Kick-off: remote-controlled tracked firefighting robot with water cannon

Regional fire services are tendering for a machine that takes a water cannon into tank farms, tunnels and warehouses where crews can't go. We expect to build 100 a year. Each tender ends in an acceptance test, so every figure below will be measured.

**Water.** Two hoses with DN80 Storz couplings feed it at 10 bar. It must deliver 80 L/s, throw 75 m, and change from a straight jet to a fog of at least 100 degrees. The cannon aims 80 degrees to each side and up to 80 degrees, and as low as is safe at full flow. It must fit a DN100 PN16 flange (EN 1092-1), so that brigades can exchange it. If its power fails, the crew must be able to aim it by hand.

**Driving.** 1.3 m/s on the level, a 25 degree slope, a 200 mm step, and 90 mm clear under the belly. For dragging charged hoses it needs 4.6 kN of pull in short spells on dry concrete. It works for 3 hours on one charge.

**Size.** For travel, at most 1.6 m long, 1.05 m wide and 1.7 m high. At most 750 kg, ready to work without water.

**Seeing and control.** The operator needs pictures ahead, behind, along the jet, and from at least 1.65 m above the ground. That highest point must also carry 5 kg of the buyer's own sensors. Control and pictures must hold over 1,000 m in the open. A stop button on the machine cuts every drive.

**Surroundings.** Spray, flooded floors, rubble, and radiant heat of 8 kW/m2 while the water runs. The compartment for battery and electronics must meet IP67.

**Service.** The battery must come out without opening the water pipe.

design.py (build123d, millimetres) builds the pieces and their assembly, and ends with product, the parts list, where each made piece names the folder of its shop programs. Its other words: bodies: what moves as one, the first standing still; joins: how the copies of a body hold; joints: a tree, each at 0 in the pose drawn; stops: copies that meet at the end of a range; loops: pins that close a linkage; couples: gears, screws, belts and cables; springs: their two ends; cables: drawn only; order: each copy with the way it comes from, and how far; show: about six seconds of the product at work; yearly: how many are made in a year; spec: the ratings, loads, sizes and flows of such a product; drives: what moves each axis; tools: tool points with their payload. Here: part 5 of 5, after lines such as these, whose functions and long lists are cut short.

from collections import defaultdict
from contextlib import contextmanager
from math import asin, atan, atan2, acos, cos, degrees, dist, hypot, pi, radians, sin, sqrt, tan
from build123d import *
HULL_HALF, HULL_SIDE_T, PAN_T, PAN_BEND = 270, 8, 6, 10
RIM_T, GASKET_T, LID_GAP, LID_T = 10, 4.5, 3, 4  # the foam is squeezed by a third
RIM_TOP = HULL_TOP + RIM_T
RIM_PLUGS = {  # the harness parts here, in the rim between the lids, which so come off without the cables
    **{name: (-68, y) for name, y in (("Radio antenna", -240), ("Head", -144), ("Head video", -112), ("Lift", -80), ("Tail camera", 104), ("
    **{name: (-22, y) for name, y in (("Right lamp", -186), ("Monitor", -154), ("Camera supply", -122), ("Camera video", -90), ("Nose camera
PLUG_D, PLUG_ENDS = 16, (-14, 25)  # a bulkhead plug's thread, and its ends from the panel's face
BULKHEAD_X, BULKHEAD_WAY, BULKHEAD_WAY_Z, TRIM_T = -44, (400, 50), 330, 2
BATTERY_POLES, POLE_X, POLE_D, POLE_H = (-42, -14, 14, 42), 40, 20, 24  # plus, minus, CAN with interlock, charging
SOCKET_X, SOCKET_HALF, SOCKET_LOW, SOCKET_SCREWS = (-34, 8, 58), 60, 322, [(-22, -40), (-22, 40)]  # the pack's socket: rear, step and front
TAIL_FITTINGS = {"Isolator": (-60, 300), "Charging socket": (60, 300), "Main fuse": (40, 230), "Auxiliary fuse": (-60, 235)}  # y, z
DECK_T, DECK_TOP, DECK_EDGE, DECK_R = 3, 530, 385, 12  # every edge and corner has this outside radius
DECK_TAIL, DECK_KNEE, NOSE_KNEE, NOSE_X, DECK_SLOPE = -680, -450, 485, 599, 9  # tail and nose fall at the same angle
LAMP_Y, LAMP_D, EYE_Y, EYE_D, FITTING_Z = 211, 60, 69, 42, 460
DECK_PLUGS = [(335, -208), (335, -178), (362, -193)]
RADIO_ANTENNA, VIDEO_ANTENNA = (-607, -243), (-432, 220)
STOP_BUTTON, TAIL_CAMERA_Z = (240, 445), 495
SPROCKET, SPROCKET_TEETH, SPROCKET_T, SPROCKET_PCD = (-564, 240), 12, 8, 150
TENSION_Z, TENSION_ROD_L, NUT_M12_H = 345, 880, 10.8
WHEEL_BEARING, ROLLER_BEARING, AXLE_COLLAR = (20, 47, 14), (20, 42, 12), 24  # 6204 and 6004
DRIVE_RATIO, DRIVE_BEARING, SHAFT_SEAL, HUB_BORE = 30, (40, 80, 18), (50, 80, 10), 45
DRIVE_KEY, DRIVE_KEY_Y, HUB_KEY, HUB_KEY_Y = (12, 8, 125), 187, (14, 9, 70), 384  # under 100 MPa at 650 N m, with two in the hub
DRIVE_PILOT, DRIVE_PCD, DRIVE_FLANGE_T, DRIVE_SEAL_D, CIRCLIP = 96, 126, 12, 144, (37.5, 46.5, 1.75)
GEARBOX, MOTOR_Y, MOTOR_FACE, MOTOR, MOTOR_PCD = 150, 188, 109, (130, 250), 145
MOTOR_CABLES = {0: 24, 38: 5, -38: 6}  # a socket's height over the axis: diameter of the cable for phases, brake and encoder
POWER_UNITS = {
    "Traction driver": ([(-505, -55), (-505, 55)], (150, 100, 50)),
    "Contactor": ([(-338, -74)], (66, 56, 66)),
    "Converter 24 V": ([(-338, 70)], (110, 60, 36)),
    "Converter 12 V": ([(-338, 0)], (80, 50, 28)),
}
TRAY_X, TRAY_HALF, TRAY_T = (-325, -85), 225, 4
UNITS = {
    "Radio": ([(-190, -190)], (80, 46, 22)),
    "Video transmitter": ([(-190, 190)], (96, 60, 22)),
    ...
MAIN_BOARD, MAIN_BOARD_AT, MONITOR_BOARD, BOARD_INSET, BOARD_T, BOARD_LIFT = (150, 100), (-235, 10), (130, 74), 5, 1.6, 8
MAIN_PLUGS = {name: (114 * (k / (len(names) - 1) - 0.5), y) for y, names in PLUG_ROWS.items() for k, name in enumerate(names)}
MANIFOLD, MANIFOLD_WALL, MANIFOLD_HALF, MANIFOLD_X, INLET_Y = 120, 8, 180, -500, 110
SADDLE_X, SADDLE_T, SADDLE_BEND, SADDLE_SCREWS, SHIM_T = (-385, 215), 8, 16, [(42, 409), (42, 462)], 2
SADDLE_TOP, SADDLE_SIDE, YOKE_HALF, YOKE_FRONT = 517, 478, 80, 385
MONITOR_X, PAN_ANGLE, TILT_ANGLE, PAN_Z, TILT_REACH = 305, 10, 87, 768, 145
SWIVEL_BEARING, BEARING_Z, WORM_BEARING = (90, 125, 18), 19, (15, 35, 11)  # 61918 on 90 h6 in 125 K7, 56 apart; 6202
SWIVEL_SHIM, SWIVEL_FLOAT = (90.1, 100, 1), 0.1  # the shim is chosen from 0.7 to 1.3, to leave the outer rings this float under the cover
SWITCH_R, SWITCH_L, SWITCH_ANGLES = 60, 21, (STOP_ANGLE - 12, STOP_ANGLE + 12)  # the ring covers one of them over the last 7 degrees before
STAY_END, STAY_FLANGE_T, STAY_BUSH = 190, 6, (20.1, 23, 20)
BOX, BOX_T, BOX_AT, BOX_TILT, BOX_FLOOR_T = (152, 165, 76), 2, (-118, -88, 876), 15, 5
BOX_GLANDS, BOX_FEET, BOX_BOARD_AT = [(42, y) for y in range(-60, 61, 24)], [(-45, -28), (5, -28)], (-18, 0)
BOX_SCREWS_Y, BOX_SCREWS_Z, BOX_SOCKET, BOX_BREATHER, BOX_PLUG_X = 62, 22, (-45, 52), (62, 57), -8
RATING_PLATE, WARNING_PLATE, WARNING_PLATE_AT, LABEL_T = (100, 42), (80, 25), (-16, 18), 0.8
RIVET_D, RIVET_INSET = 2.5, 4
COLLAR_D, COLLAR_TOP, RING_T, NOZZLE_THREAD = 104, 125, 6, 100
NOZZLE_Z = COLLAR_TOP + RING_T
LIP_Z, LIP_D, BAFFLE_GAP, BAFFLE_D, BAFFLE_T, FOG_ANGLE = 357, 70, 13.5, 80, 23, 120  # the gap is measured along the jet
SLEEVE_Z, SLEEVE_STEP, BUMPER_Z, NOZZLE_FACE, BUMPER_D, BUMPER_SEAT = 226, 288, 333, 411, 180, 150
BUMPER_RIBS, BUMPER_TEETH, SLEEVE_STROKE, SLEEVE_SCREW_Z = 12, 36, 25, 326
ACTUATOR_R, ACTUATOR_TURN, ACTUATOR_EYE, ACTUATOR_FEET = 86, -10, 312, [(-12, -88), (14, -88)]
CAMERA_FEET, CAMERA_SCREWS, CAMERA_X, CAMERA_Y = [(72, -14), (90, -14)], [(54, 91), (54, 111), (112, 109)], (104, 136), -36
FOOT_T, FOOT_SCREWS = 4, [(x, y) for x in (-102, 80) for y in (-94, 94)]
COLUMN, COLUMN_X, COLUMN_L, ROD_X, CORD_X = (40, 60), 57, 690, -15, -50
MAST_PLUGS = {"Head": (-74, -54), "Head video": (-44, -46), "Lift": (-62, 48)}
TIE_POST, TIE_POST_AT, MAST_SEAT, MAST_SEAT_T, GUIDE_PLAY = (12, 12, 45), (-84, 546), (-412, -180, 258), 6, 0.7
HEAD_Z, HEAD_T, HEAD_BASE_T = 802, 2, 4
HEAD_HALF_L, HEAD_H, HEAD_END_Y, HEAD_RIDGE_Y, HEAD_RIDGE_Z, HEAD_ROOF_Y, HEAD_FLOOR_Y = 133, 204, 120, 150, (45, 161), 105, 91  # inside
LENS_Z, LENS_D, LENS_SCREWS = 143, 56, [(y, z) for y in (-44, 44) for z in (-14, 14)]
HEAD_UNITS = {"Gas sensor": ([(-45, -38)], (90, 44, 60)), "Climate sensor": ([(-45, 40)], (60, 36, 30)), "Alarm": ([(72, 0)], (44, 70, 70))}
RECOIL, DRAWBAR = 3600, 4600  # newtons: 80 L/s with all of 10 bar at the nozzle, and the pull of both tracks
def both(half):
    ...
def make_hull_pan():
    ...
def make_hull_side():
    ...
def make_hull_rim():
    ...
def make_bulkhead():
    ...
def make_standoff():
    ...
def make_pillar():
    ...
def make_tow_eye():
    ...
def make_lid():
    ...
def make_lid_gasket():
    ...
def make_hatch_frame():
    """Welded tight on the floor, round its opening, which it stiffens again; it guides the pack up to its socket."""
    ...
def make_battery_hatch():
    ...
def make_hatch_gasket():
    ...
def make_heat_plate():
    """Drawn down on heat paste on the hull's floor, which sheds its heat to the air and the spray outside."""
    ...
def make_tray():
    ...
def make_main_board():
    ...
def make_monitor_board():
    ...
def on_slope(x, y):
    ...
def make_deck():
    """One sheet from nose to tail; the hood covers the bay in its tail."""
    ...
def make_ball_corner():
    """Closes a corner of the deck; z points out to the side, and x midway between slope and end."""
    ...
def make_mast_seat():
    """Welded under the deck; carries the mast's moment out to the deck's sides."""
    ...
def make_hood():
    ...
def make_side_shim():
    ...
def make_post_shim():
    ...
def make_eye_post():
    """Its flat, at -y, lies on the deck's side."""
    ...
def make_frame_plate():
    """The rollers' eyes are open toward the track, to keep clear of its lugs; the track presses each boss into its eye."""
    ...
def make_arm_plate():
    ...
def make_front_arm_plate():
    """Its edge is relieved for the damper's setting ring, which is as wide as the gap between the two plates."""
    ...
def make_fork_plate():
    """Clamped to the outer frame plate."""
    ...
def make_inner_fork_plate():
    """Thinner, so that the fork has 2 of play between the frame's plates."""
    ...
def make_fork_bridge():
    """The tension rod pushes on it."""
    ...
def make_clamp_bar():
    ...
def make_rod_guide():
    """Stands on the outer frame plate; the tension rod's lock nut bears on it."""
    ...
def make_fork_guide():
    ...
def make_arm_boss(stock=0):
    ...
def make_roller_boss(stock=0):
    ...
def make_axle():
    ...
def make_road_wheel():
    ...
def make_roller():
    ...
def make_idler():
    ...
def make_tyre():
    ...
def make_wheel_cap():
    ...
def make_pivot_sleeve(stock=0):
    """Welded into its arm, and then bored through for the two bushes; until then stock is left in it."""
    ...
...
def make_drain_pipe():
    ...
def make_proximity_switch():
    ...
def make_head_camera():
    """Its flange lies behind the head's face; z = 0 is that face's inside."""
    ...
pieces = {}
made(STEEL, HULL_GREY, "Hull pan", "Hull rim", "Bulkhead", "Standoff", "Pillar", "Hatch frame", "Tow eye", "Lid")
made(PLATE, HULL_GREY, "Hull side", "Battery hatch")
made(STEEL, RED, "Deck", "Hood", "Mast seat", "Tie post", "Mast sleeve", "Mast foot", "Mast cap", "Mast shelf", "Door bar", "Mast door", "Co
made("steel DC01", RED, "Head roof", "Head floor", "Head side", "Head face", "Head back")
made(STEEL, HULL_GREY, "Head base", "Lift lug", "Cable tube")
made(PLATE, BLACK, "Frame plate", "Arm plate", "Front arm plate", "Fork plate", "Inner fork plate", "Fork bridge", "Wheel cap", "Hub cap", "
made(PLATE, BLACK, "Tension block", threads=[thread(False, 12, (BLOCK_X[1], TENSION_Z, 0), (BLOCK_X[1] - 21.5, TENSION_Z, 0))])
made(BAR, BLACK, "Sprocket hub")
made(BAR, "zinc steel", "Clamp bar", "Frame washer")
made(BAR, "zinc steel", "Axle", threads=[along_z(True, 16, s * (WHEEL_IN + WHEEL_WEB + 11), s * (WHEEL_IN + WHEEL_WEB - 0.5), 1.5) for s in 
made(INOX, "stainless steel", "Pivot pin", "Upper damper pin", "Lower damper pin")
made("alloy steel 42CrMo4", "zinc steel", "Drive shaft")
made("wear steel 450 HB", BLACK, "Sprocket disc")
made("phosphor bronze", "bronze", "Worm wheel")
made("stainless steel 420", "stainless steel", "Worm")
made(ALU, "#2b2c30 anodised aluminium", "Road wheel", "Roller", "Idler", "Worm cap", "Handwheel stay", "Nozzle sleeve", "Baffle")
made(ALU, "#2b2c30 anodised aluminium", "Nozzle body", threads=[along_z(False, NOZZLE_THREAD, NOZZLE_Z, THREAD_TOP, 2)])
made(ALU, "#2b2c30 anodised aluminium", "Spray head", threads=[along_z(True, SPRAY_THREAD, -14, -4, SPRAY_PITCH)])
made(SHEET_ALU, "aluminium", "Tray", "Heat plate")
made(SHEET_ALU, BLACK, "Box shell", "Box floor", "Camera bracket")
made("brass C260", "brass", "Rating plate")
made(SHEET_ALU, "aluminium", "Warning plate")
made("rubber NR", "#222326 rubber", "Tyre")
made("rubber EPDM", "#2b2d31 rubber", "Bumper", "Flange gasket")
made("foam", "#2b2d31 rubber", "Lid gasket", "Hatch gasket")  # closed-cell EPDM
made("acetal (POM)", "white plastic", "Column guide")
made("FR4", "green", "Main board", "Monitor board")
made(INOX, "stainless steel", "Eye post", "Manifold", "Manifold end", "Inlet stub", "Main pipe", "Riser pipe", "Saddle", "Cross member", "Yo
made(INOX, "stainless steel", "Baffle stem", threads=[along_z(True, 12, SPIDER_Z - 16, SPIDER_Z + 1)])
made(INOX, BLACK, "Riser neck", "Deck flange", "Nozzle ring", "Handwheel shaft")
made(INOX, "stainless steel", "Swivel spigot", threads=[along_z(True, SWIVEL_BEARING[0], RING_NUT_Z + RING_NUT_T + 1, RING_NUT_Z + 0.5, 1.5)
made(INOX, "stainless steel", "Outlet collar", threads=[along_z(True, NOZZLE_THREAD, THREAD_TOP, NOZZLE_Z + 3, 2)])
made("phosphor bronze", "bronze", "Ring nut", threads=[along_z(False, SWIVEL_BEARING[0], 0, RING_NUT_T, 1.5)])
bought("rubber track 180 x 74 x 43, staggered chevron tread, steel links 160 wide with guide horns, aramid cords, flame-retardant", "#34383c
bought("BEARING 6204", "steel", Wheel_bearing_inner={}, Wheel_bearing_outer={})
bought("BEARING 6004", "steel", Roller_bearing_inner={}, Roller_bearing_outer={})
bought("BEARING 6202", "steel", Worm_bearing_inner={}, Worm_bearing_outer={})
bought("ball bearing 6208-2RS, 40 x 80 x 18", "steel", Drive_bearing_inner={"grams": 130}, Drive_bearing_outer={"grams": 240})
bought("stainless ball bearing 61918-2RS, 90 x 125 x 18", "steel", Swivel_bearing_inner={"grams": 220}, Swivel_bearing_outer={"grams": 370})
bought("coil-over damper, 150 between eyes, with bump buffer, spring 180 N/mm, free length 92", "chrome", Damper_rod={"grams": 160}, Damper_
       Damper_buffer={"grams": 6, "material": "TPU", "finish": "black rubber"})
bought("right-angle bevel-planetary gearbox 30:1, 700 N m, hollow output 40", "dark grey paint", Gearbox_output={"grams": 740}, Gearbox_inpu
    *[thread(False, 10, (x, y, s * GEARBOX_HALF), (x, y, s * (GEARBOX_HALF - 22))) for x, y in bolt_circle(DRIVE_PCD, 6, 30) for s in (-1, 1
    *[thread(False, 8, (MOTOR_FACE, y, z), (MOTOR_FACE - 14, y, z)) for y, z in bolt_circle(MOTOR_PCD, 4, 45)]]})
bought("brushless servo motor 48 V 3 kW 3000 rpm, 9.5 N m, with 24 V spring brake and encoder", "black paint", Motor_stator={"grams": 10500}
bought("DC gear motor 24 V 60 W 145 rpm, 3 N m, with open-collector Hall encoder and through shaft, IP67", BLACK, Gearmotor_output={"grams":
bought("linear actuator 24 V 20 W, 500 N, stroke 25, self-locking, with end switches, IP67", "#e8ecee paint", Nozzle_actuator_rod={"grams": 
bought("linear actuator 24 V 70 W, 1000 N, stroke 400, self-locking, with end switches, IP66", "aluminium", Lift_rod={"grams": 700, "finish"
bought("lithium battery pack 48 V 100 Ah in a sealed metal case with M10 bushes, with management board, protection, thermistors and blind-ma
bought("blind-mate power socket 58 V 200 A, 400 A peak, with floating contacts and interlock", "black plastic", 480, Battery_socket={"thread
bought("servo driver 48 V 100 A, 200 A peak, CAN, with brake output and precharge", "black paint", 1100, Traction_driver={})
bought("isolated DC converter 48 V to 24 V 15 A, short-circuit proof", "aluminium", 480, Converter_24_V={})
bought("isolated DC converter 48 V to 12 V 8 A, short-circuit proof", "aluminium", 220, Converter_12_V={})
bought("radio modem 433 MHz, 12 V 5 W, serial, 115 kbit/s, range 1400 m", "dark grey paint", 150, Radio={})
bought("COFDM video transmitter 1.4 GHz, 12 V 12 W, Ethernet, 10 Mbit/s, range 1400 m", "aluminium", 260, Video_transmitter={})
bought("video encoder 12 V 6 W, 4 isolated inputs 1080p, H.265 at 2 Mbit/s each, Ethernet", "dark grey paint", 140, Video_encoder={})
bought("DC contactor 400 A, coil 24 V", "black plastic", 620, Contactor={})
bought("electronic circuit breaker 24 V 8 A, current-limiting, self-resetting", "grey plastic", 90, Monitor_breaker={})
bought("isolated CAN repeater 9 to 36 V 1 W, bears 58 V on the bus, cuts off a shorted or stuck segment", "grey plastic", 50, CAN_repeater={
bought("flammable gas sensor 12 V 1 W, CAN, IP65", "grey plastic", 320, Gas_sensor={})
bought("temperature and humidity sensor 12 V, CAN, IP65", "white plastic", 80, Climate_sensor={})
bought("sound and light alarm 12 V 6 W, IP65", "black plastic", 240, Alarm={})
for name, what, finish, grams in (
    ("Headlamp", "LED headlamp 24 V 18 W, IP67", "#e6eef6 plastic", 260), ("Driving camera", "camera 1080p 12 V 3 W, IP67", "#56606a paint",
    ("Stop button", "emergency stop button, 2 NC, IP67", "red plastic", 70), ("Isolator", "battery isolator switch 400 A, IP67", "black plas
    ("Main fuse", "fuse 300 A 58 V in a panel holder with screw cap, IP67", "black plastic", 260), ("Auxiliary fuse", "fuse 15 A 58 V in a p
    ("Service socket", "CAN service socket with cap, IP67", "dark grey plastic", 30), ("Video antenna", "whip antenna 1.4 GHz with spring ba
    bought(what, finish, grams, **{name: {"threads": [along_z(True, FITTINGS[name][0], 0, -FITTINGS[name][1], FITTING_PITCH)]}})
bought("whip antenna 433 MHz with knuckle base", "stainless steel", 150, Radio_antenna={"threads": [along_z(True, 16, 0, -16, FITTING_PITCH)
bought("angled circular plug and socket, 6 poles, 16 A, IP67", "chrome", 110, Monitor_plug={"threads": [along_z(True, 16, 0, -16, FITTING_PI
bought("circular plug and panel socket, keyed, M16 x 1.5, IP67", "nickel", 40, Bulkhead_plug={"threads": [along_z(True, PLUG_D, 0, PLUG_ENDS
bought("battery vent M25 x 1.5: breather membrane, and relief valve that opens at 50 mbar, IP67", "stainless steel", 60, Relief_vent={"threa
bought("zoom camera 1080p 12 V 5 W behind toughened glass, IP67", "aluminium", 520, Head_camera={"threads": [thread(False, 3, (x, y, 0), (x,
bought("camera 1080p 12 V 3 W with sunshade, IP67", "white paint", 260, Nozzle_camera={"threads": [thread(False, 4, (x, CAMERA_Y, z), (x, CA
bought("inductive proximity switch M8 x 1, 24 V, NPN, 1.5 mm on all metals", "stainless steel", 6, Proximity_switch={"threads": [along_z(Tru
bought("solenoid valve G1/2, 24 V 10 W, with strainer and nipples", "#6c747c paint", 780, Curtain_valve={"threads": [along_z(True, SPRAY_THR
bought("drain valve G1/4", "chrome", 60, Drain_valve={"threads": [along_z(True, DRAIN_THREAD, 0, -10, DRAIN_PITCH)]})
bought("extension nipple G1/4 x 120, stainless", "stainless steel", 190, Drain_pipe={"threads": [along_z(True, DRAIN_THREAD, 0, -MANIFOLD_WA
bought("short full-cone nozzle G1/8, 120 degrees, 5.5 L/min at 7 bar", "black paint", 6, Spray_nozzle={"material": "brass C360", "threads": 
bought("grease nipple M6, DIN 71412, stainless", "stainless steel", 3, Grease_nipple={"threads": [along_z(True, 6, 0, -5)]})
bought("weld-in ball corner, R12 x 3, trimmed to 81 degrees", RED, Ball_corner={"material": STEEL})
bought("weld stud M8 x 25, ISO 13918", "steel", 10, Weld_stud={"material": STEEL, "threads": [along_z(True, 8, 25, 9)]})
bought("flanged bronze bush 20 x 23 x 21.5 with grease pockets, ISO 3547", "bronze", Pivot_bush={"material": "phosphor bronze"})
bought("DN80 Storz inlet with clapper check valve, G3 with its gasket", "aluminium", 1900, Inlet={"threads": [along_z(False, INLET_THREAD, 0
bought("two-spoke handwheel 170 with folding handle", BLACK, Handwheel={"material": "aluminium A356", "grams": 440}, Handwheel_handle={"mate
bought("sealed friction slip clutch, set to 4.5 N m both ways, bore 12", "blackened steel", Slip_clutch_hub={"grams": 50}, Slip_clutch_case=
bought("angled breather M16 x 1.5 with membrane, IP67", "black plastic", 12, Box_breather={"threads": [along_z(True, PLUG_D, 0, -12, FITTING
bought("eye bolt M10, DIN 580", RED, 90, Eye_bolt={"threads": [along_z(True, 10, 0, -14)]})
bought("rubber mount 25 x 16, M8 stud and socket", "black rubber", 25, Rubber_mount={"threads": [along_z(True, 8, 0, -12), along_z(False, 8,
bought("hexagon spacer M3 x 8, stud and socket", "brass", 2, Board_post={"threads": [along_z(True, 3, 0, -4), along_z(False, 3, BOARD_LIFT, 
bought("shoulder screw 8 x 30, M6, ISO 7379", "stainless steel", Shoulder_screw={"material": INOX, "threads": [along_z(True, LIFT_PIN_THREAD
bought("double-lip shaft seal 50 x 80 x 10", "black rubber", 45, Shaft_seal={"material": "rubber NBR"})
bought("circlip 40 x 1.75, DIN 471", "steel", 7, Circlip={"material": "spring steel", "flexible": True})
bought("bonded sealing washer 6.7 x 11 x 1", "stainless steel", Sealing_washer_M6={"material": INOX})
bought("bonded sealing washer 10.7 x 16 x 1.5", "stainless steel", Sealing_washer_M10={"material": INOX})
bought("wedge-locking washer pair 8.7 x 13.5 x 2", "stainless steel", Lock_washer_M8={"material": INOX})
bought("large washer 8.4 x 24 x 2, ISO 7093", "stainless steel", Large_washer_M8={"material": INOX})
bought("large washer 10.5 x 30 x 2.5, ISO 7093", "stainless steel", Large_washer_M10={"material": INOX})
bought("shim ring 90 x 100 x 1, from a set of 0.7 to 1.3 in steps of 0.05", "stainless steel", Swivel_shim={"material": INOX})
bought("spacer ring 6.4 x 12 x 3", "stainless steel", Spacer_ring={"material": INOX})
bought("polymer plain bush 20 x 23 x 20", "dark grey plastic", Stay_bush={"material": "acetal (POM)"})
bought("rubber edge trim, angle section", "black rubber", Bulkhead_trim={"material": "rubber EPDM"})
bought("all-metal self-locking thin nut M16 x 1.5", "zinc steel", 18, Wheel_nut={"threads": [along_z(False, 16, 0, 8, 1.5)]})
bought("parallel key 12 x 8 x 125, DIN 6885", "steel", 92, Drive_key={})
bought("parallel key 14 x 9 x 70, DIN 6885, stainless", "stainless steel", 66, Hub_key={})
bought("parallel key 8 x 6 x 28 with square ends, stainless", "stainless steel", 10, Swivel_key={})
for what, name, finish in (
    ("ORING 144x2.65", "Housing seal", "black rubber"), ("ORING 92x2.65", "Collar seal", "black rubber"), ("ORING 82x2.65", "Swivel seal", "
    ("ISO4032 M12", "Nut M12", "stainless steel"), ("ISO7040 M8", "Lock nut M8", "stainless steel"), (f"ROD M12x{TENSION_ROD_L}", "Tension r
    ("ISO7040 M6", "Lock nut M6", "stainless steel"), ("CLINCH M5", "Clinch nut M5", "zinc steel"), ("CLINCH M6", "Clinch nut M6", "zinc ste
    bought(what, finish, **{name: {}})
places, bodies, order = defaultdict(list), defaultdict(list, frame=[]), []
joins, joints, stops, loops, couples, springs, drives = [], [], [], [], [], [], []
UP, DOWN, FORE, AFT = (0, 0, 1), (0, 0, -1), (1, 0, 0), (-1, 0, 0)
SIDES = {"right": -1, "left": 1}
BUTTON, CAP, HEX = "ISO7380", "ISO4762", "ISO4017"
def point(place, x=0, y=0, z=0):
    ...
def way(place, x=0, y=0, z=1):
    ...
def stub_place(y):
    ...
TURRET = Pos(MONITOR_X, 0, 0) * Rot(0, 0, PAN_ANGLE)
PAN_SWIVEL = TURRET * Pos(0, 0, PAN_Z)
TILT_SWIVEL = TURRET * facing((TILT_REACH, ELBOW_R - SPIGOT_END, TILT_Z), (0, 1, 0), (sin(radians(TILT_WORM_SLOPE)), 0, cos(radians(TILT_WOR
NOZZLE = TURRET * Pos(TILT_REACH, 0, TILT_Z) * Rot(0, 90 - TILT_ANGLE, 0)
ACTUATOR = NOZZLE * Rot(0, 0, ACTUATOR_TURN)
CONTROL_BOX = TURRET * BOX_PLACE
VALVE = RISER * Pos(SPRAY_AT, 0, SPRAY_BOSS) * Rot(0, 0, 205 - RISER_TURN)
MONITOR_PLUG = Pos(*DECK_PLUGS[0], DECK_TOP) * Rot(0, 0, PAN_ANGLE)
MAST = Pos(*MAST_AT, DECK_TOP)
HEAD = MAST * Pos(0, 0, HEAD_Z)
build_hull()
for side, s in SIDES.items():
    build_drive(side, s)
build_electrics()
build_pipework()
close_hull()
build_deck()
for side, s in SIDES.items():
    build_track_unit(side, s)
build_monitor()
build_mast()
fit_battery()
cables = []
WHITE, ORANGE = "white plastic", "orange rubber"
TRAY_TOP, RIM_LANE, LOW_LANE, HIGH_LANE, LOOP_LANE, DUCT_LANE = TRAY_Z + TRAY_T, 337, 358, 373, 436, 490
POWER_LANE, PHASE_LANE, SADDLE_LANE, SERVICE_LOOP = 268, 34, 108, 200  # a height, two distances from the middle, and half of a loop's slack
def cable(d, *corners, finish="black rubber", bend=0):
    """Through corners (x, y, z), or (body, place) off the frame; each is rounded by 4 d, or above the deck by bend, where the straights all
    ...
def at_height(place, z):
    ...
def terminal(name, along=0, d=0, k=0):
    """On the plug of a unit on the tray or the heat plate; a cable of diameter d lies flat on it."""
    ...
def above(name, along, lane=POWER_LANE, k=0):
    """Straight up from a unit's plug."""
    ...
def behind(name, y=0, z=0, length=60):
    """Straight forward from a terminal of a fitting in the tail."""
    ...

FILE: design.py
def from_board(name, lane=LOW_LANE):
    plug = point(Pos(*MAIN_BOARD_AT, TRAY_TOP + BOARD_LIFT + BOARD_T), *MAIN_PLUGS[name])
    return [plug, at_height(plug, lane)]


def into_rim(name, d, inside, aside=0):
    """Forward over the tray and up into the rim's plug."""
    x, y = RIM_PLUGS[name][0], RIM_PLUGS[name][1] + aside
    cable(d, *inside, (-140, y, LOW_LANE), (-104, y, RIM_LANE), (x, y, RIM_LANE), (x, y, RIM_TOP + PLUG_ENDS[0]))


def through_rim(name, d, inside, outside):
    """Two cables: into the rim's plug; and from there through the service loop to its place on the deck."""
    x, y = RIM_PLUGS[name]
    turn = x + (SERVICE_LOOP if x < BULKHEAD_X else -SERVICE_LOOP)
    into_rim(name, d, inside)
    cable(d, (x, y, RIM_TOP + PLUG_ENDS[1]), (x, y, LOOP_LANE), (turn, y, LOOP_LANE), (turn, y, DUCT_LANE), (x, y, DUCT_LANE), *outside)


def past_saddle(name):
    """Forward, beside the crowns of the front saddle and the cross member."""
    y = RIM_PLUGS[name][1]
    return [(x, max(y, SADDLE_LANE) if y > 0 else min(y, -SADDLE_LANE), DUCT_LANE) for x in (SADDLE_X[1] - 60, SADDLE_X[1] + 20)]


def from_battery(k, lane):
    """From the pack's socket, aft through the bulkhead and over the tray."""
    return [(SOCKET_X[0], BATTERY_POLES[k], RIM_LANE), (BULKHEAD_X - 40, BATTERY_POLES[k], RIM_LANE), (-160, lane, HIGH_LANE)]


def wire_power():
    rear = TRAY_X[0] - 30
    cable(16, *from_battery(0, -6), (rear, -6, HIGH_LANE), (-500, 18, 250), *behind("Main fuse", -6, 10)[::-1], finish=ORANGE)
    cable(16, *behind("Main fuse", 6, -10), *behind("Isolator", 8, 4, 62)[::-1], finish=ORANGE)
    cable(16, *behind("Isolator", -9, -4), *above("Contactor", 12, TAIL_FITTINGS["Isolator"][1] - 4)[::-1], finish=ORANGE)
    cable(16, *from_battery(1, 14), (rear, 14, HIGH_LANE), *above("Traction driver", -22, HIGH_LANE)[::-1])
    cable(12, *above("Traction driver", -34), *above("Traction driver", -34, k=1)[::-1])
    for k, along in enumerate((-14, -3)):
        cable(12, *above("Contactor", along), *above("Traction driver", -6, k=k)[::-1], finish=ORANGE)
    cable(9, *behind("Charging socket"), (-480, 76, HIGH_LANE), (-220, 76, HIGH_LANE), *from_battery(3, 42)[::-1])
    cable(5, *behind("Isolator", 4, -10, 20), *behind("Auxiliary fuse", 4, 5, 32)[::-1], finish=ORANGE)
    cable(5, *behind("Auxiliary fuse", -4, -5, 40), (-560, -4, 212), *above("Converter 12 V", -22, 212)[::-1], finish=ORANGE)
    cable(5, *above("Traction driver", -22, 226, 1), (-500, 4, 226), *above("Converter 12 V", -16, 226)[::-1])
    for along, finish in ((-8, ORANGE), (-2, "black rubber")):
        cable(5, *above("Converter 12 V", along, 214), *above("Converter 24 V", along - 20, 214)[::-1], finish=finish)
    cable(7, *from_board("24 V"), (-290, 70, LOW_LANE), *above("Converter 24 V", 0, LOW_LANE)[::-1])
    cable(6, *from_board("12 V"), *above("Converter 12 V", 6, LOW_LANE)[::-1])
    cable(5, *from_board("Contactor"), (-340, -100, LOW_LANE), (-340, -100, 250), *above("Contactor", 2, 238)[::-1])
    cable(5, *from_board("Drivers"), *above("Traction driver", -42, LOW_LANE, 1)[::-1])
    cable(5, *above("Traction driver", -44, 230), *above("Traction driver", -44, 230, 1)[::-1])
    cable(5, *from_board("Battery", HIGH_LANE), *from_battery(2, 30)[::-1])
    socket, turn = SPROCKET[0] + MOTOR_FACE + MOTOR[1] + 14, TRAY_X[1] - 5
    for k, s in enumerate(SIDES.values()):
        ends = [(rear + 10, s * PHASE_LANE, SPROCKET[1]), terminal("Traction driver", 75, 24, k), terminal("Traction driver", 33, 24, k)], above("Traction driver", 14, 278, k)[::-1], [(rear - 25, s * PHASE_LANE, 202), (rear - 55, s * 16, 246), *above("Traction driver", 7, 246, k)[::-1]]
        for (over, d), end in zip(MOTOR_CABLES.items(), ends):
            z = SPROCKET[1] + over
            cable(d, (socket, s * MOTOR_Y, z), (turn, s * MOTOR_Y, z), (turn, s * PHASE_LANE, z), (TRAY_X[0] + 40, s * PHASE_LANE, z), *end, finish=ORANGE if d > 10 else "black rubber")


def wire_deck():
    cable(5, *from_board("Radio"), (-243, -170, LOW_LANE), *above("Radio", -18, LOW_LANE)[::-1])
    cable(5, *from_board("Video"), *above("Video encoder", -18, LOW_LANE)[::-1])
    cable(5, *from_board("Video", HIGH_LANE + 6), *above("Video transmitter", -20, HIGH_LANE + 6)[::-1])
    cable(5, *above("Video encoder", -12, LOW_LANE), *above("Video transmitter", 0, LOW_LANE)[::-1])
    for name, lane in (("Head video", (-215, -106)), ("Nose camera", (-196, 84)), ("Tail camera", (-202, 98))):
        into_rim(name, 4, [*from_board("Cameras"), (*lane, LOW_LANE)], -5)
    foot = point(on_slope(*RADIO_ANTENNA), z=-16)
    through_rim("Radio antenna", 5, above("Radio", 18, LOW_LANE), [(-410, -225, DUCT_LANE), (-480, -235, 455), at_height(foot, 455), foot])
    through_rim("Video antenna", 5, above("Video transmitter", 20, LOW_LANE), [at_height(VIDEO_ANTENNA, DUCT_LANE), at_height(VIDEO_ANTENNA, DECK_TOP - 16)])
    through_rim("Stop", 6, from_board("Stop"), [(-410, STOP_BUTTON[0], DUCT_LANE), (-500, *STOP_BUTTON), (DECK_TAIL + FITTINGS["Stop button"][1], *STOP_BUTTON)])
    through_rim("Tail camera", 5, [*above("Video encoder", -6, LOW_LANE), (-168, 80, LOW_LANE)], [(-400, 197, DUCT_LANE), (-575, 197, 514), (-575, 0, 514), (DECK_TAIL + FITTINGS["Driving camera"][1], 0, TAIL_CAMERA_Z)])
    for d, name, fitted, y in ((6, "Right lamp", "Headlamp", -LAMP_Y), (6, "Left lamp", "Headlamp", LAMP_Y), (5, "Range", "Range sensor", EYE_Y), (5, "Nose camera", "Driving camera", -EYE_Y)):
        start, lane = from_board(name) if name in MAIN_PLUGS else [*above("Video encoder", 0, LOW_LANE), (-162, 66, LOW_LANE)], past_saddle(name)
        through_rim(name, d, start, [*lane, (YOKE_FRONT + 10, lane[1][1], DUCT_LANE), (500, y, FITTING_Z), (NOSE_X - FITTINGS[fitted][1], y, FITTING_Z)])

def wire_mast():
    mast, head = lambda x, y, z: point(MAST, x, y, z), lambda x, y, z: ("lift", point(HEAD, x, y, z))
    sensor = lambda name, along, d=0: head(HEAD_UNITS[name][0][0][0] + along, HEAD_UNITS[name][0][0][1], HEAD_UNITS[name][1][2] + d / 2)

    def into_mast(name, d, start, *on):
        at, (rear, front) = MAST_PLUGS[name], (FOOT_T + end for end in PLUG_ENDS)
        through_rim(name, d, start, [mast(*at, DUCT_LANE - DECK_TOP), mast(*at, rear)])
        cable(d, mast(*at, front), mast(*at, 190), *on)

    into_mast("Lift", 6, from_board("Lift"), mast(-62, 0, 190), mast(-62, 0, FOOT_T + 150))
    cable(7, *from_board("Head"), (-312, -110, LOW_LANE), *above("CAN repeater", -8, LOW_LANE + 8, 1)[::-1])
    # The head's two cables hang in a loop that rolls up and down with it.
    for name, d, start, y, side, end in (("Head", 7, above("CAN repeater", 8, LOW_LANE + 8, 1), -54, -4, [head(CORD_X - 4, 0, 100), head(CORD_X + 30, -38, 100), sensor("Gas sensor", 22)]), ("Head video", 5, above("Video encoder", 6, LOW_LANE), -46, 4, [head(CORD_X + 4, 0, LENS_Z), head(HEAD_HALF_L - 90, 0, LENS_Z)])):
        x = TIE_POST_AT[0] + (TIE_POST[0] + d) / 2
        into_mast(name, d, start, mast(x, y, 400), mast(x, y, 600), mast(x, 6 - y, 600), mast(x, 6 - y, 270), head(CORD_X + side, 0, 270 - HEAD_Z), *end)
    cable(4, sensor("Gas sensor", -20, 4), head(-70, 0, 62), sensor("Climate sensor", -12, 4))
    cable(4, sensor("Climate sensor", 12, 4), head(10, 30, 74), sensor("Alarm", -8, 4))


def wire_monitor():
    pan, tilt = lambda *p: ("pan", point(TURRET, *p)), lambda *p: ("tilt", point(TURRET, *p))

    def from_box(k, aside=(0, 0), drop=56):
        x, y = (a + b for a, b in zip(BOX_GLANDS[k], aside))
        return [("pan", point(CONTROL_BOX, *p)) for p in ((BOX_PLUG_X, y, BOX_FLOOR_T + BOARD_LIFT + BOARD_T), (BOX_PLUG_X, y, 56), (x, y, 56), (x, y, -drop))]

    def to_deck(name, d, start, k, rear):
        through_rim(name, d, start, [*past_saddle(name), at_height(DECK_PLUGS[k], DUCT_LANE), at_height(DECK_PLUGS[k], DECK_TOP + rear)])

    def to_switch(swivel, angle):
        return [("pan", (swivel * on_housing(SWITCH_R + SWITCH_L + out, angle)).position) for out in (16, 0)]

    cable(7, *from_board("Monitor"), (-230, -100, LOW_LANE), *above("CAN repeater", -8, LOW_LANE + 8)[::-1])
    cable(7, terminal("CAN repeater", 8, 7), terminal("Monitor breaker", -14, 7))
    to_deck("Monitor", 7, [terminal("Monitor breaker", 14, 7)], 0, -16)
    coil = [pan(-162, -152, 790), pan(-162, -160, 846), pan(-106, -168, 846)]  # slack for the pan's whole range
    cable(7, *from_box(0, drop=98), *coil, pan(-102, -176, 690), point(MONITOR_PLUG * PLUG_LEAN, z=PLUG_L + 25), point(MONITOR_PLUG * PLUG_LEAN, z=PLUG_L), bend=60)
    cable(7, *from_box(1), pan(20, -154, 822), pan(36, -160, 760), pan(36, -158, 668), pan(103, -116, 668), pan(103, -111, PAN_Z - 34), bend=50)
    cable(7, *from_box(2), pan(41, -102, 812), pan(118, -88, 812), pan(150, -74, 742), tilt(186, -64, 750), tilt(190, -70, 860), ("tilt", point(ACTUATOR, 50, -ACTUATOR_R + 2, NOZZLE_Z + 24)), bend=40)
    cable(7, *from_box(3), pan(-72, 40, 822), pan(-66, 180, 800), pan(-60, 266, 809), pan(-16, 266, 809))
    for angle, aside in zip(SWITCH_ANGLES, (-2, 2)):
        ends = to_switch(PAN_SWIVEL, angle)
        cable(3, *from_box(4, (aside, -2)), pan(0, -68 - aside, 824), ("pan", at_height(tuple(ends[0][1]), 824)), *ends)
        cable(3, *from_box(4, (aside, 2)), pan(-64, 64 + aside, 828), pan(40, 64 + aside, 845), pan(104, 112 + aside, 862), *to_switch(TILT_SWIVEL, angle))
    cable(6, *from_box(5, drop=50), pan(-58, 40, 850), pan(-40, 30, 1000), *[("pan", point(VALVE, 62, y, 70)) for y in (62, 26)])
    # The nozzle's camera: supply and video, with slack for pan and tilt
    supply, video = [*from_board("Cameras"), (-205, -104, LOW_LANE)], [terminal("Video encoder", 18, 5)]
    for k, name, source, hang, y in ((1, "Camera supply", supply, [(-10, -178, 650), (152, -234, 685), (185, -196, 748), (200, -78, 742)], -7), (2, "Camera video", video, [(23, -198, 610), (176, -263, 689), (228, -209, 772), (248, -80, 757)], -21)):
        to_deck(name, 5, source, k, PLUG_ENDS[0])
        cable(5, *[at_height(DECK_PLUGS[k], DECK_TOP + z) for z in (PLUG_ENDS[1], 55)], *[point(TURRET, *p) for p in hang[:2]], pan(*hang[2]), tilt(*hang[3]), *[("tilt", point(NOZZLE, sum(CAMERA_X) / 2, y, z)) for z in (0, 74)], finish=WHITE, bend=60)


wire_power()
wire_deck()
wire_mast()
wire_monitor()


def copies(name, piece):
    return [place * piece for place in places[name]]


if __name__ == "__main__":
    assembly = Compound(children=[
        *copies("Hull pan", make_hull_pan()),  # Hull pan
        *copies("Pillar", make_pillar()),  # Pillar
        *copies("Hatch frame", make_hatch_frame()),  # Hatch frame
        *copies("Bulkhead", make_bulkhead()),  # Bulkhead
        *copies("Hull side", make_hull_side()),  # Hull side
        *copies("Hull rim", make_hull_rim()),  # Hull rim
        *copies("Tow eye", make_tow_eye()),  # Tow eye
        *copies("Standoff", make_standoff()),  # Standoff
        *copies("Bulkhead trim", make_edge_trim(*BULKHEAD_WAY, PAN_T)),  # Bulkhead trim
        *copies("Weld stud", make_weld_stud()),  # Weld stud
        *copies("Bulkhead plug", make_bulkhead_plug()),  # Bulkhead plug
        *copies("Relief vent", make_relief_vent()),  # Relief vent
        *copies("Button screw M10x16", make_screw(BUTTON, 10, 16)),  # Button screw M10x16
        *copies("Isolator", make_fitting("Isolator")),  # Isolator
        *copies("Panel nut M32", make_panel_nut(32)),  # Panel nut M32
        *copies("Charging socket", make_fitting("Charging socket")),  # Charging socket
        *copies("Main fuse", make_fitting("Main fuse")),  # Main fuse
        *copies("Auxiliary fuse", make_fitting("Auxiliary fuse")),  # Auxiliary fuse
        *copies("Gearbox case", make_gearbox_case()),  # Gearbox case
        *copies("Gearbox output", make_gearbox_output()),  # Gearbox output
        *copies("Gearbox input", make_gearbox_input()),  # Gearbox input
        *copies("Motor stator", make_motor_stator()),  # Motor stator
        *copies("Motor rotor", make_motor_rotor()),  # Motor rotor
        *copies("Cap screw M8x25", make_screw(CAP, 8, 25)),  # Cap screw M8x25
        *copies("Drive housing", make_drive_housing()),  # Drive housing
        *copies("Drive bearing inner", make_inner_ring(DRIVE_BEARING)),  # Drive bearing inner
        *copies("Drive bearing outer", make_outer_ring(DRIVE_BEARING)),  # Drive bearing outer
        *copies("Drive shaft", make_drive_shaft()),  # Drive shaft
        *copies("Shaft seal", make_ring(*SHAFT_SEAL)),  # Shaft seal
        *copies("Circlip", make_circlip()),  # Circlip
        *copies("Housing seal", make_o_ring(DRIVE_SEAL_D, 2.65)),  # Housing seal
        *copies("Drive key", make_key(DRIVE_KEY)),  # Drive key
        *copies("Hub key", make_key(HUB_KEY)),  # Hub key
        *copies("Sealing washer M10", make_ring(10.7, 16, 1.5)),  # Sealing washer M10
        *copies("Cap screw M10x35", make_screw(CAP, 10, 35)),  # Cap screw M10x35
        *copies("Battery", make_battery()),  # Battery
        *copies("Battery hatch", make_battery_hatch()),  # Battery hatch
        *copies("Hatch gasket", make_hatch_gasket()),  # Hatch gasket
        *copies("Battery socket", make_battery_socket()),  # Battery socket
        *copies("Button screw M6x20", make_screw(BUTTON, 6, 20)),  # Button screw M6x20
        *copies("Heat plate", make_heat_plate()),  # Heat plate
        *copies("Rubber mount", make_rubber_mount()),  # Rubber mount
        *copies("Tray", make_tray()),  # Tray
        *copies("Traction driver", make_unit(POWER_UNITS["Traction driver"][1])),  # Traction driver
        *copies("Converter 24 V", make_unit(POWER_UNITS["Converter 24 V"][1])),  # Converter 24 V
        *copies("Converter 12 V", make_unit(POWER_UNITS["Converter 12 V"][1])),  # Converter 12 V
        *copies("Radio", make_unit(UNITS["Radio"][1])),  # Radio
        *copies("Video transmitter", make_unit(UNITS["Video transmitter"][1])),  # Video transmitter
        *copies("Video encoder", make_unit(UNITS["Video encoder"][1])),  # Video encoder
        *copies("Monitor breaker", make_unit(UNITS["Monitor breaker"][1])),  # Monitor breaker
        *copies("CAN repeater", make_unit(UNITS["CAN repeater"][1])),  # CAN repeater
        *copies("Contactor", make_unit(POWER_UNITS["Contactor"][1])),  # Contactor
        *copies("Cap screw M4x8", make_screw(CAP, 4, 8)),  # Cap screw M4x8
        *copies("Board post", make_board_post()),  # Board post
        *copies("Main board", make_main_board()),  # Main board
        *copies("Button screw M3x6", make_screw(BUTTON, 3, 6)),  # Button screw M3x6
        *copies("Button screw M8x12", make_screw(BUTTON, 8, 12)),  # Button screw M8x12
        *copies("Lid gasket", make_lid_gasket()),  # Lid gasket
        *copies("Spacer ring", make_ring(6.4, 12, LID_GAP)),  # Spacer ring
        *copies("Riser neck", make_riser_neck()),  # Riser neck
        *copies("Deck flange", make_deck_flange()),  # Deck flange
        *copies("Cap screw M8x20", make_screw(CAP, 8, 20)),  # Cap screw M8x20
        *copies("Riser pipe", make_riser_pipe()),  # Riser pipe
        *copies("Main pipe", make_main_pipe()),  # Main pipe
        *copies("Manifold", make_manifold()),  # Manifold
        *copies("Manifold end", make_manifold_end()),  # Manifold end
        *copies("Inlet stub", make_inlet_stub()),  # Inlet stub
        *copies("Saddle", make_saddle()),  # Saddle
        *copies("Cross member", make_cross_member()),  # Cross member
        *copies("Yoke", make_yoke()),  # Yoke
        *copies("Saddle shim", make_saddle_shim()),  # Saddle shim
        *copies("Lock washer M8", make_ring(8.7, 13.5, 2)),  # Lock washer M8
        *copies("Hex bolt M8x20", make_screw(HEX, 8, 20)),  # Hex bolt M8x20
        *copies("Inlet", make_inlet()),  # Inlet
        *copies("Drain pipe", make_drain_pipe()),  # Drain pipe
        *copies("Lid", make_lid()),  # Lid
        *copies("Sealing washer M6", make_ring(6.7, 11, 1)),  # Sealing washer M6
        *copies("Button screw M6x16", make_screw(BUTTON, 6, 16)),  # Button screw M6x16
        *copies("Deck", make_deck()),  # Deck
        *copies("Ball corner", make_ball_corner()),  # Ball corner
        *copies("Hood", make_hood()),  # Hood
        *copies("Mast seat", make_mast_seat()),  # Mast seat
        *copies("Clinch nut M6", make_clinch_nut(6, 8.7, 11, 4)),  # Clinch nut M6
        *copies("Button screw M6x10", make_screw(BUTTON, 6, 10)),  # Button screw M6x10
        *copies("Button screw M6x12", make_screw(BUTTON, 6, 12)),  # Button screw M6x12
        *copies("Driving camera", make_fitting("Driving camera")),  # Driving camera
        *copies("Panel nut M42", make_panel_nut(42)),  # Panel nut M42
        *copies("Stop button", make_fitting("Stop button")),  # Stop button
        *copies("Panel nut M22", make_panel_nut(22)),  # Panel nut M22
        *copies("Video antenna", make_fitting("Video antenna")),  # Video antenna
        *copies("Panel nut M16", make_panel_nut(16)),  # Panel nut M16
        *copies("Radio antenna", make_radio_antenna()),  # Radio antenna
        *copies("Headlamp", make_headlamp()),  # Headlamp
        *copies("Panel nut M60", make_panel_nut(LAMP_D)),  # Panel nut M60
        *copies("Range sensor", make_fitting("Range sensor")),  # Range sensor
        *copies("Monitor plug", make_monitor_plug()),  # Monitor plug
        *copies("Side shim", make_side_shim()),  # Side shim
        *copies("Post shim", make_post_shim()),  # Post shim
        *copies("Eye post", make_eye_post()),  # Eye post
        *copies("Cap screw M8x30", make_screw(CAP, 8, 30)),  # Cap screw M8x30
        *copies("Eye bolt", make_eye_bolt()),  # Eye bolt
        *copies("Frame plate", make_frame_plate()),  # Frame plate
        *copies("Roller boss", make_roller_boss()),  # Roller boss
        *copies("Fork guide", make_fork_guide()),  # Fork guide
        *copies("Rod guide", make_rod_guide()),  # Rod guide
        *copies("Wheel bearing inner", make_inner_ring(WHEEL_BEARING)),  # Wheel bearing inner
        *copies("Wheel bearing outer", make_outer_ring(WHEEL_BEARING)),  # Wheel bearing outer
        *copies("Roller bearing inner", make_inner_ring(ROLLER_BEARING)),  # Roller bearing inner
        *copies("Roller bearing outer", make_outer_ring(ROLLER_BEARING)),  # Roller bearing outer
        *copies("Axle", make_axle()),  # Axle
        *copies("Frame spacer", make_frame_spacer()),  # Frame spacer
        *copies("Damper rod", make_damper_rod()),  # Damper rod
        *copies("Damper buffer", make_damper_buffer()),  # Damper buffer
        *copies("Damper body", make_damper_body()),  # Damper body
        *copies("Damper spring", make_damper_spring()),  # Damper spring
        *copies("Upper damper pin", make_upper_damper_pin()),  # Upper damper pin
        *copies("Lower damper pin", make_lower_damper_pin()),  # Lower damper pin
        *copies("Button screw M8x20", make_screw(BUTTON, 8, 20)),  # Button screw M8x20
        *copies("Arm plate", make_arm_plate()),  # Arm plate
        *copies("Arm boss", make_arm_boss()),  # Arm boss
        *copies("Pivot sleeve", make_pivot_sleeve()),  # Pivot sleeve
        *copies("Pivot bush", make_pivot_bush()),  # Pivot bush
        *copies("Grease nipple", make_grease_nipple()),  # Grease nipple
        *copies("Pivot pin", make_pivot_pin()),  # Pivot pin
        *copies("Large washer M10", make_ring(10.5, 30, 2.5)),  # Large washer M10
        *copies("Large washer M8", make_ring(8.4, 24, 2)),  # Large washer M8
        *copies("Washer M8", make_ring(8.4, 16, 1.6)),  # Washer M8
        *copies("Button screw M10x25", make_screw(BUTTON, 10, 25)),  # Button screw M10x25
        *copies("Button screw M8x16", make_screw(BUTTON, 8, 16)),  # Button screw M8x16
        *copies("Front arm plate", make_front_arm_plate()),  # Front arm plate
        *copies("Tension block", make_tension_block()),  # Tension block
        *copies("Tension rod", make_threaded_rod(12, TENSION_ROD_L)),  # Tension rod
        *copies("Nut M12", make_nut(12, 18, NUT_M12_H)),  # Nut M12
        *copies("Fork plate", make_fork_plate()),  # Fork plate
        *copies("Inner fork plate", make_inner_fork_plate()),  # Inner fork plate
        *copies("Fork bridge", make_fork_bridge()),  # Fork bridge
        *copies("Clamp bar", make_clamp_bar()),  # Clamp bar
        *copies("Button screw M10x30", make_screw(BUTTON, 10, 30)),  # Button screw M10x30
        *copies("Roller", make_roller()),  # Roller
        *copies("Wheel nut", make_nut(16, 24, 8)),  # Wheel nut
        *copies("Wheel cap", make_wheel_cap()),  # Wheel cap
        *copies("Button screw M5x12", make_screw(BUTTON, 5, 12)),  # Button screw M5x12
        *copies("Road wheel", make_road_wheel()),  # Road wheel
        *copies("Tyre", make_tyre()),  # Tyre
        *copies("Idler", make_idler()),  # Idler
        *copies("Frame washer", make_frame_washer()),  # Frame washer
        *copies("Cap screw M12x100", make_screw(CAP, 12, 100)),  # Cap screw M12x100
        *copies("Sprocket hub", make_sprocket_hub()),  # Sprocket hub
        *copies("Sprocket disc", make_sprocket_disc()),  # Sprocket disc
        *copies("Hub cap", make_hub_cap()),  # Hub cap
        *copies("Hex bolt M12x30", make_screw(HEX, 12, 30)),  # Hex bolt M12x30
        *copies("Track", make_track()),  # Track
        *copies("Flange gasket", make_flange_gasket()),  # Flange gasket
        *copies("Pedestal flange", make_pedestal_flange()),  # Pedestal flange
        *copies("Pedestal tube", make_pedestal_tube()),  # Pedestal tube
        *copies("Gusset", make_gusset()),  # Gusset
        *copies("Swivel spigot", make_swivel_spigot()),  # Swivel spigot
        *copies("Swivel cover", make_swivel_cover()),  # Swivel cover
        *copies("Swivel bearing inner", make_inner_ring(SWIVEL_BEARING)),  # Swivel bearing inner
        *copies("Swivel bearing outer", make_outer_ring(SWIVEL_BEARING)),  # Swivel bearing outer
        *copies("Swivel key", make_swivel_key()),  # Swivel key
        *copies("Worm wheel", make_worm_wheel()),  # Worm wheel
        *copies("Pan limit ring", make_pan_limit_ring()),  # Pan limit ring
        *copies("Tilt limit ring", make_tilt_limit_ring()),  # Tilt limit ring
        *copies("Swivel shim", make_ring(*SWIVEL_SHIM)),  # Swivel shim
        *copies("Ring nut", make_ring_nut()),  # Ring nut
        *copies("Swivel seal", make_o_ring(82, 2.65)),  # Swivel seal
        *copies("Washer M16", make_ring(17, 30, 3)),  # Washer M16
        *copies("Hex bolt M16x45", make_screw(HEX, 16, 45)),  # Hex bolt M16x45
        *copies("Riser bend", make_riser_bend()),  # Riser bend
        *copies("Swivel housing", make_swivel_housing()),  # Swivel housing
        *copies("Return elbow", make_return_elbow()),  # Return elbow
        *copies("Curtain socket", make_curtain_socket()),  # Curtain socket
        *copies("Drain socket", make_drain_socket()),  # Drain socket
        *copies("Proximity switch", make_proximity_switch()),  # Proximity switch
        *copies("Cap screw M10x20", make_screw(CAP, 10, 20)),  # Cap screw M10x20
        *copies("Outlet elbow", make_outlet_elbow()),  # Outlet elbow
        *copies("Outlet collar", make_outlet_collar()),  # Outlet collar
        *copies("Hex bolt M5x16", make_screw(HEX, 5, 16)),  # Hex bolt M5x16
        *copies("Worm", make_worm()),  # Worm
        *copies("Worm bearing inner", make_inner_ring(WORM_BEARING)),  # Worm bearing inner
        *copies("Worm bearing outer", make_outer_ring(WORM_BEARING)),  # Worm bearing outer
        *copies("Worm cap", make_worm_cap()),  # Worm cap
        *copies("Button screw M5x16", make_screw(BUTTON, 5, 16)),  # Button screw M5x16
        *copies("Gearmotor case", make_gearmotor_case()),  # Gearmotor case
        *copies("Gearmotor output", make_gearmotor_output()),  # Gearmotor output
        *copies("Box floor", make_box_floor()),  # Box floor
        *copies("Gland", make_gland()),  # Gland
        *copies("Box bracket", make_box_bracket()),  # Box bracket
        *copies("Button screw M5x10", make_screw(BUTTON, 5, 10)),  # Button screw M5x10
        *copies("Monitor board", make_monitor_board()),  # Monitor board
        *copies("Box shell", make_box_shell()),  # Box shell
        *copies("Service socket", make_fitting("Service socket")),  # Service socket
        *copies("Rating plate", make_rating_plate()),  # Rating plate
        *copies("Plate rivet", make_rivet(RIVET_D, BOX_T + LABEL_T)),  # Plate rivet
        *copies("Warning plate", make_warning_plate()),  # Warning plate
        *copies("Box breather", make_box_breather()),  # Box breather
        *copies("Button screw M4x8", make_screw(BUTTON, 4, 8)),  # Button screw M4x8
        *copies("Cap screw M5x70", make_screw(CAP, 5, 70)),  # Cap screw M5x70
        *copies("Handwheel", make_handwheel()),  # Handwheel
        *copies("Handwheel handle", make_handwheel_handle()),  # Handwheel handle
        *copies("Slip clutch hub", make_slip_clutch_hub()),  # Slip clutch hub
        *copies("Slip clutch case", make_slip_clutch_case()),  # Slip clutch case
        *copies("Handwheel shaft", make_handwheel_shaft()),  # Handwheel shaft
        *copies("Cross pin", make_dowel(4, 20)),  # Cross pin
        *copies("Handwheel stay", make_handwheel_stay()),  # Handwheel stay
        *copies("Stay bush", make_ring(*STAY_BUSH)),  # Stay bush
        *copies("Drain valve", make_drain_valve()),  # Drain valve
        *copies("Curtain valve", make_curtain_valve()),  # Curtain valve
        *copies("Spray head", make_spray_head()),  # Spray head
        *copies("Spray nozzle", make_spray_nozzle()),  # Spray nozzle
        *copies("Nozzle ring", make_nozzle_ring()),  # Nozzle ring
        *copies("Camera bracket", make_camera_bracket()),  # Camera bracket
        *copies("Nozzle camera", make_nozzle_camera()),  # Nozzle camera
        *copies("Button screw M4x10", make_screw(BUTTON, 4, 10)),  # Button screw M4x10
        *copies("Collar seal", make_o_ring(92, 2.65)),  # Collar seal
        *copies("Nozzle body", make_nozzle_body()),  # Nozzle body
        *copies("Spider", make_spider()),  # Spider
        *copies("Baffle stem", make_baffle_stem()),  # Baffle stem
        *copies("Baffle", make_baffle()),  # Baffle
        *copies("Cap screw M10x40", make_screw(CAP, 10, 40)),  # Cap screw M10x40
        *copies("Sleeve seal", make_o_ring(96, 2.65)),  # Sleeve seal
        *copies("Nozzle sleeve", make_nozzle_sleeve()),  # Nozzle sleeve
        *copies("Bumper", make_bumper()),  # Bumper
        *copies("Button screw M5x6", make_screw(BUTTON, 5, 6)),  # Button screw M5x6
        *copies("Nozzle actuator", make_nozzle_actuator()),  # Nozzle actuator
        *copies("Nozzle actuator rod", make_nozzle_actuator_rod()),  # Nozzle actuator rod
        *copies("Cap screw M6x16", make_screw(CAP, 6, 16)),  # Cap screw M6x16
        *copies("Cap screw M6x30", make_screw(CAP, 6, 30)),  # Cap screw M6x30
        *copies("Mast sleeve", make_mast_sleeve()),  # Mast sleeve
        *copies("Mast shelf", make_mast_shelf()),  # Mast shelf
        *copies("Door bar", make_door_bar()),  # Door bar
        *copies("Tie post", make_tie_post()),  # Tie post
        *copies("Mast foot", make_mast_foot()),  # Mast foot
        *copies("Mast cap", make_mast_cap()),  # Mast cap
        *copies("Column guide", make_column_guide()),  # Column guide
        *copies("Lift actuator", make_lift_actuator()),  # Lift actuator
        *copies("Lift rod", make_lift_rod()),  # Lift rod
        *copies("Mast door", make_mast_door()),  # Mast door
        *copies("Button screw M6x14", make_screw(BUTTON, 6, 14)),  # Button screw M6x14
        *copies("Head base", make_head_base()),  # Head base
        *copies("Column", make_column()),  # Column
        *copies("Lift lug", make_lift_lug()),  # Lift lug
        *copies("Cable tube", make_cable_tube()),  # Cable tube
        *copies("Gas sensor", make_unit(HEAD_UNITS["Gas sensor"][1])),  # Gas sensor
        *copies("Climate sensor", make_unit(HEAD_UNITS["Climate sensor"][1])),  # Climate sensor
        *copies("Alarm", make_unit(HEAD_UNITS["Alarm"][1])),  # Alarm
        *copies("Head floor", make_head_floor()),  # Head floor
        *copies("Clinch nut M5", make_clinch_nut(5, 6.4, 8.7, 2)),  # Clinch nut M5
        *copies("Head side", make_head_side()),  # Head side
        *copies("Head roof", make_head_roof()),  # Head roof
        *copies("Head face", make_head_face()),  # Head face
        *copies("Head back", make_head_back()),  # Head back
        *copies("Head camera", make_head_camera()),  # Head camera
        *copies("Button screw M3x8", make_screw(BUTTON, 3, 8)),  # Button screw M3x8
        *copies("Shoulder screw", make_shoulder_screw()),  # Shoulder screw
        *copies("Lock nut M6", make_nut(6, 10, 7)),  # Lock nut M6
        *copies("Lock nut M8", make_nut(8, 13, 9.2)),  # Lock nut M8
    ])

product = {
    "name": "Tracked firefighting robot",
    "yearly": 100,
    "pieces": pieces,
    "bodies": dict(bodies),
    "joins": joins,
    "joints": joints,
    "stops": stops,
    "loops": loops,
    "couples": couples,
    "springs": springs,
    "drives": drives,
    "cables": cables,
    "order": order,
    "tools": [{"on": "Nozzle sleeve-1", "at": point(NOZZLE, z=NOZZLE_FACE), "payload_kg": 3}, {"on": "Head roof-1", "at": point(HEAD, z=HEAD_H + HEAD_T), "payload_kg": 5}],  # a foam tube; further sensors
    "show": [
        {"move": {"right drive": 240, "left drive": 240, "lift": 300}, "seconds": 1.5},
        {"move": {"tilt": -52, "pan": -55}, "seconds": 1.5},
        {"light": True, "move": {"pan": 45, "spray": -SLEEVE_STROKE}, "seconds": 2},
        {"move": {"pan": 0, "tilt": 0, "spray": 0, "lift": 0}, "seconds": 1.5},
    ],
    "spec": {
        "size": [1440, 945, 1545],
        "grams": 660000, "volts": 48, "watts": 1500, "run_hours": 3,  # the mean draw; both tracks at full power take 6.7 kW
        "ip": 67,  # of the hull; the head is vented for its sensors, and the monitor's box is hose-proof only
        "flows": [  # the baffle's ring gap is 11.7 wide, and all the waterway before it 76 clear
            *[{"of": "water", "bar": 10, "in": point(stub_place(y), z=140), "out": point(NOZZLE, z=NOZZLE_FACE - 8), "bore": 9} for y in both(INLET_Y)],
            {"of": "water", "bar": 10, "in": point(stub_place(INLET_Y), z=100), "out": point(NOZZLE, z=COLLAR_TOP - 20), "bore": 72},
        ],
        "loads": [
            {"on": "Nozzle body-1", "newtons": RECOIL, "way": way(NOZZLE, z=-1), "at": point(NOZZLE, z=LIP_Z)},
            *[{"on": f"Tow eye-{k}", "newtons": DRAWBAR / 2, "way": list(AFT)} for k in (1, 2)],
            *[{"in": name, "bar": 10} for name in ("Manifold-1", "Main pipe-1", "Riser bend-1", "Nozzle body-1")],
        ],
    },
}
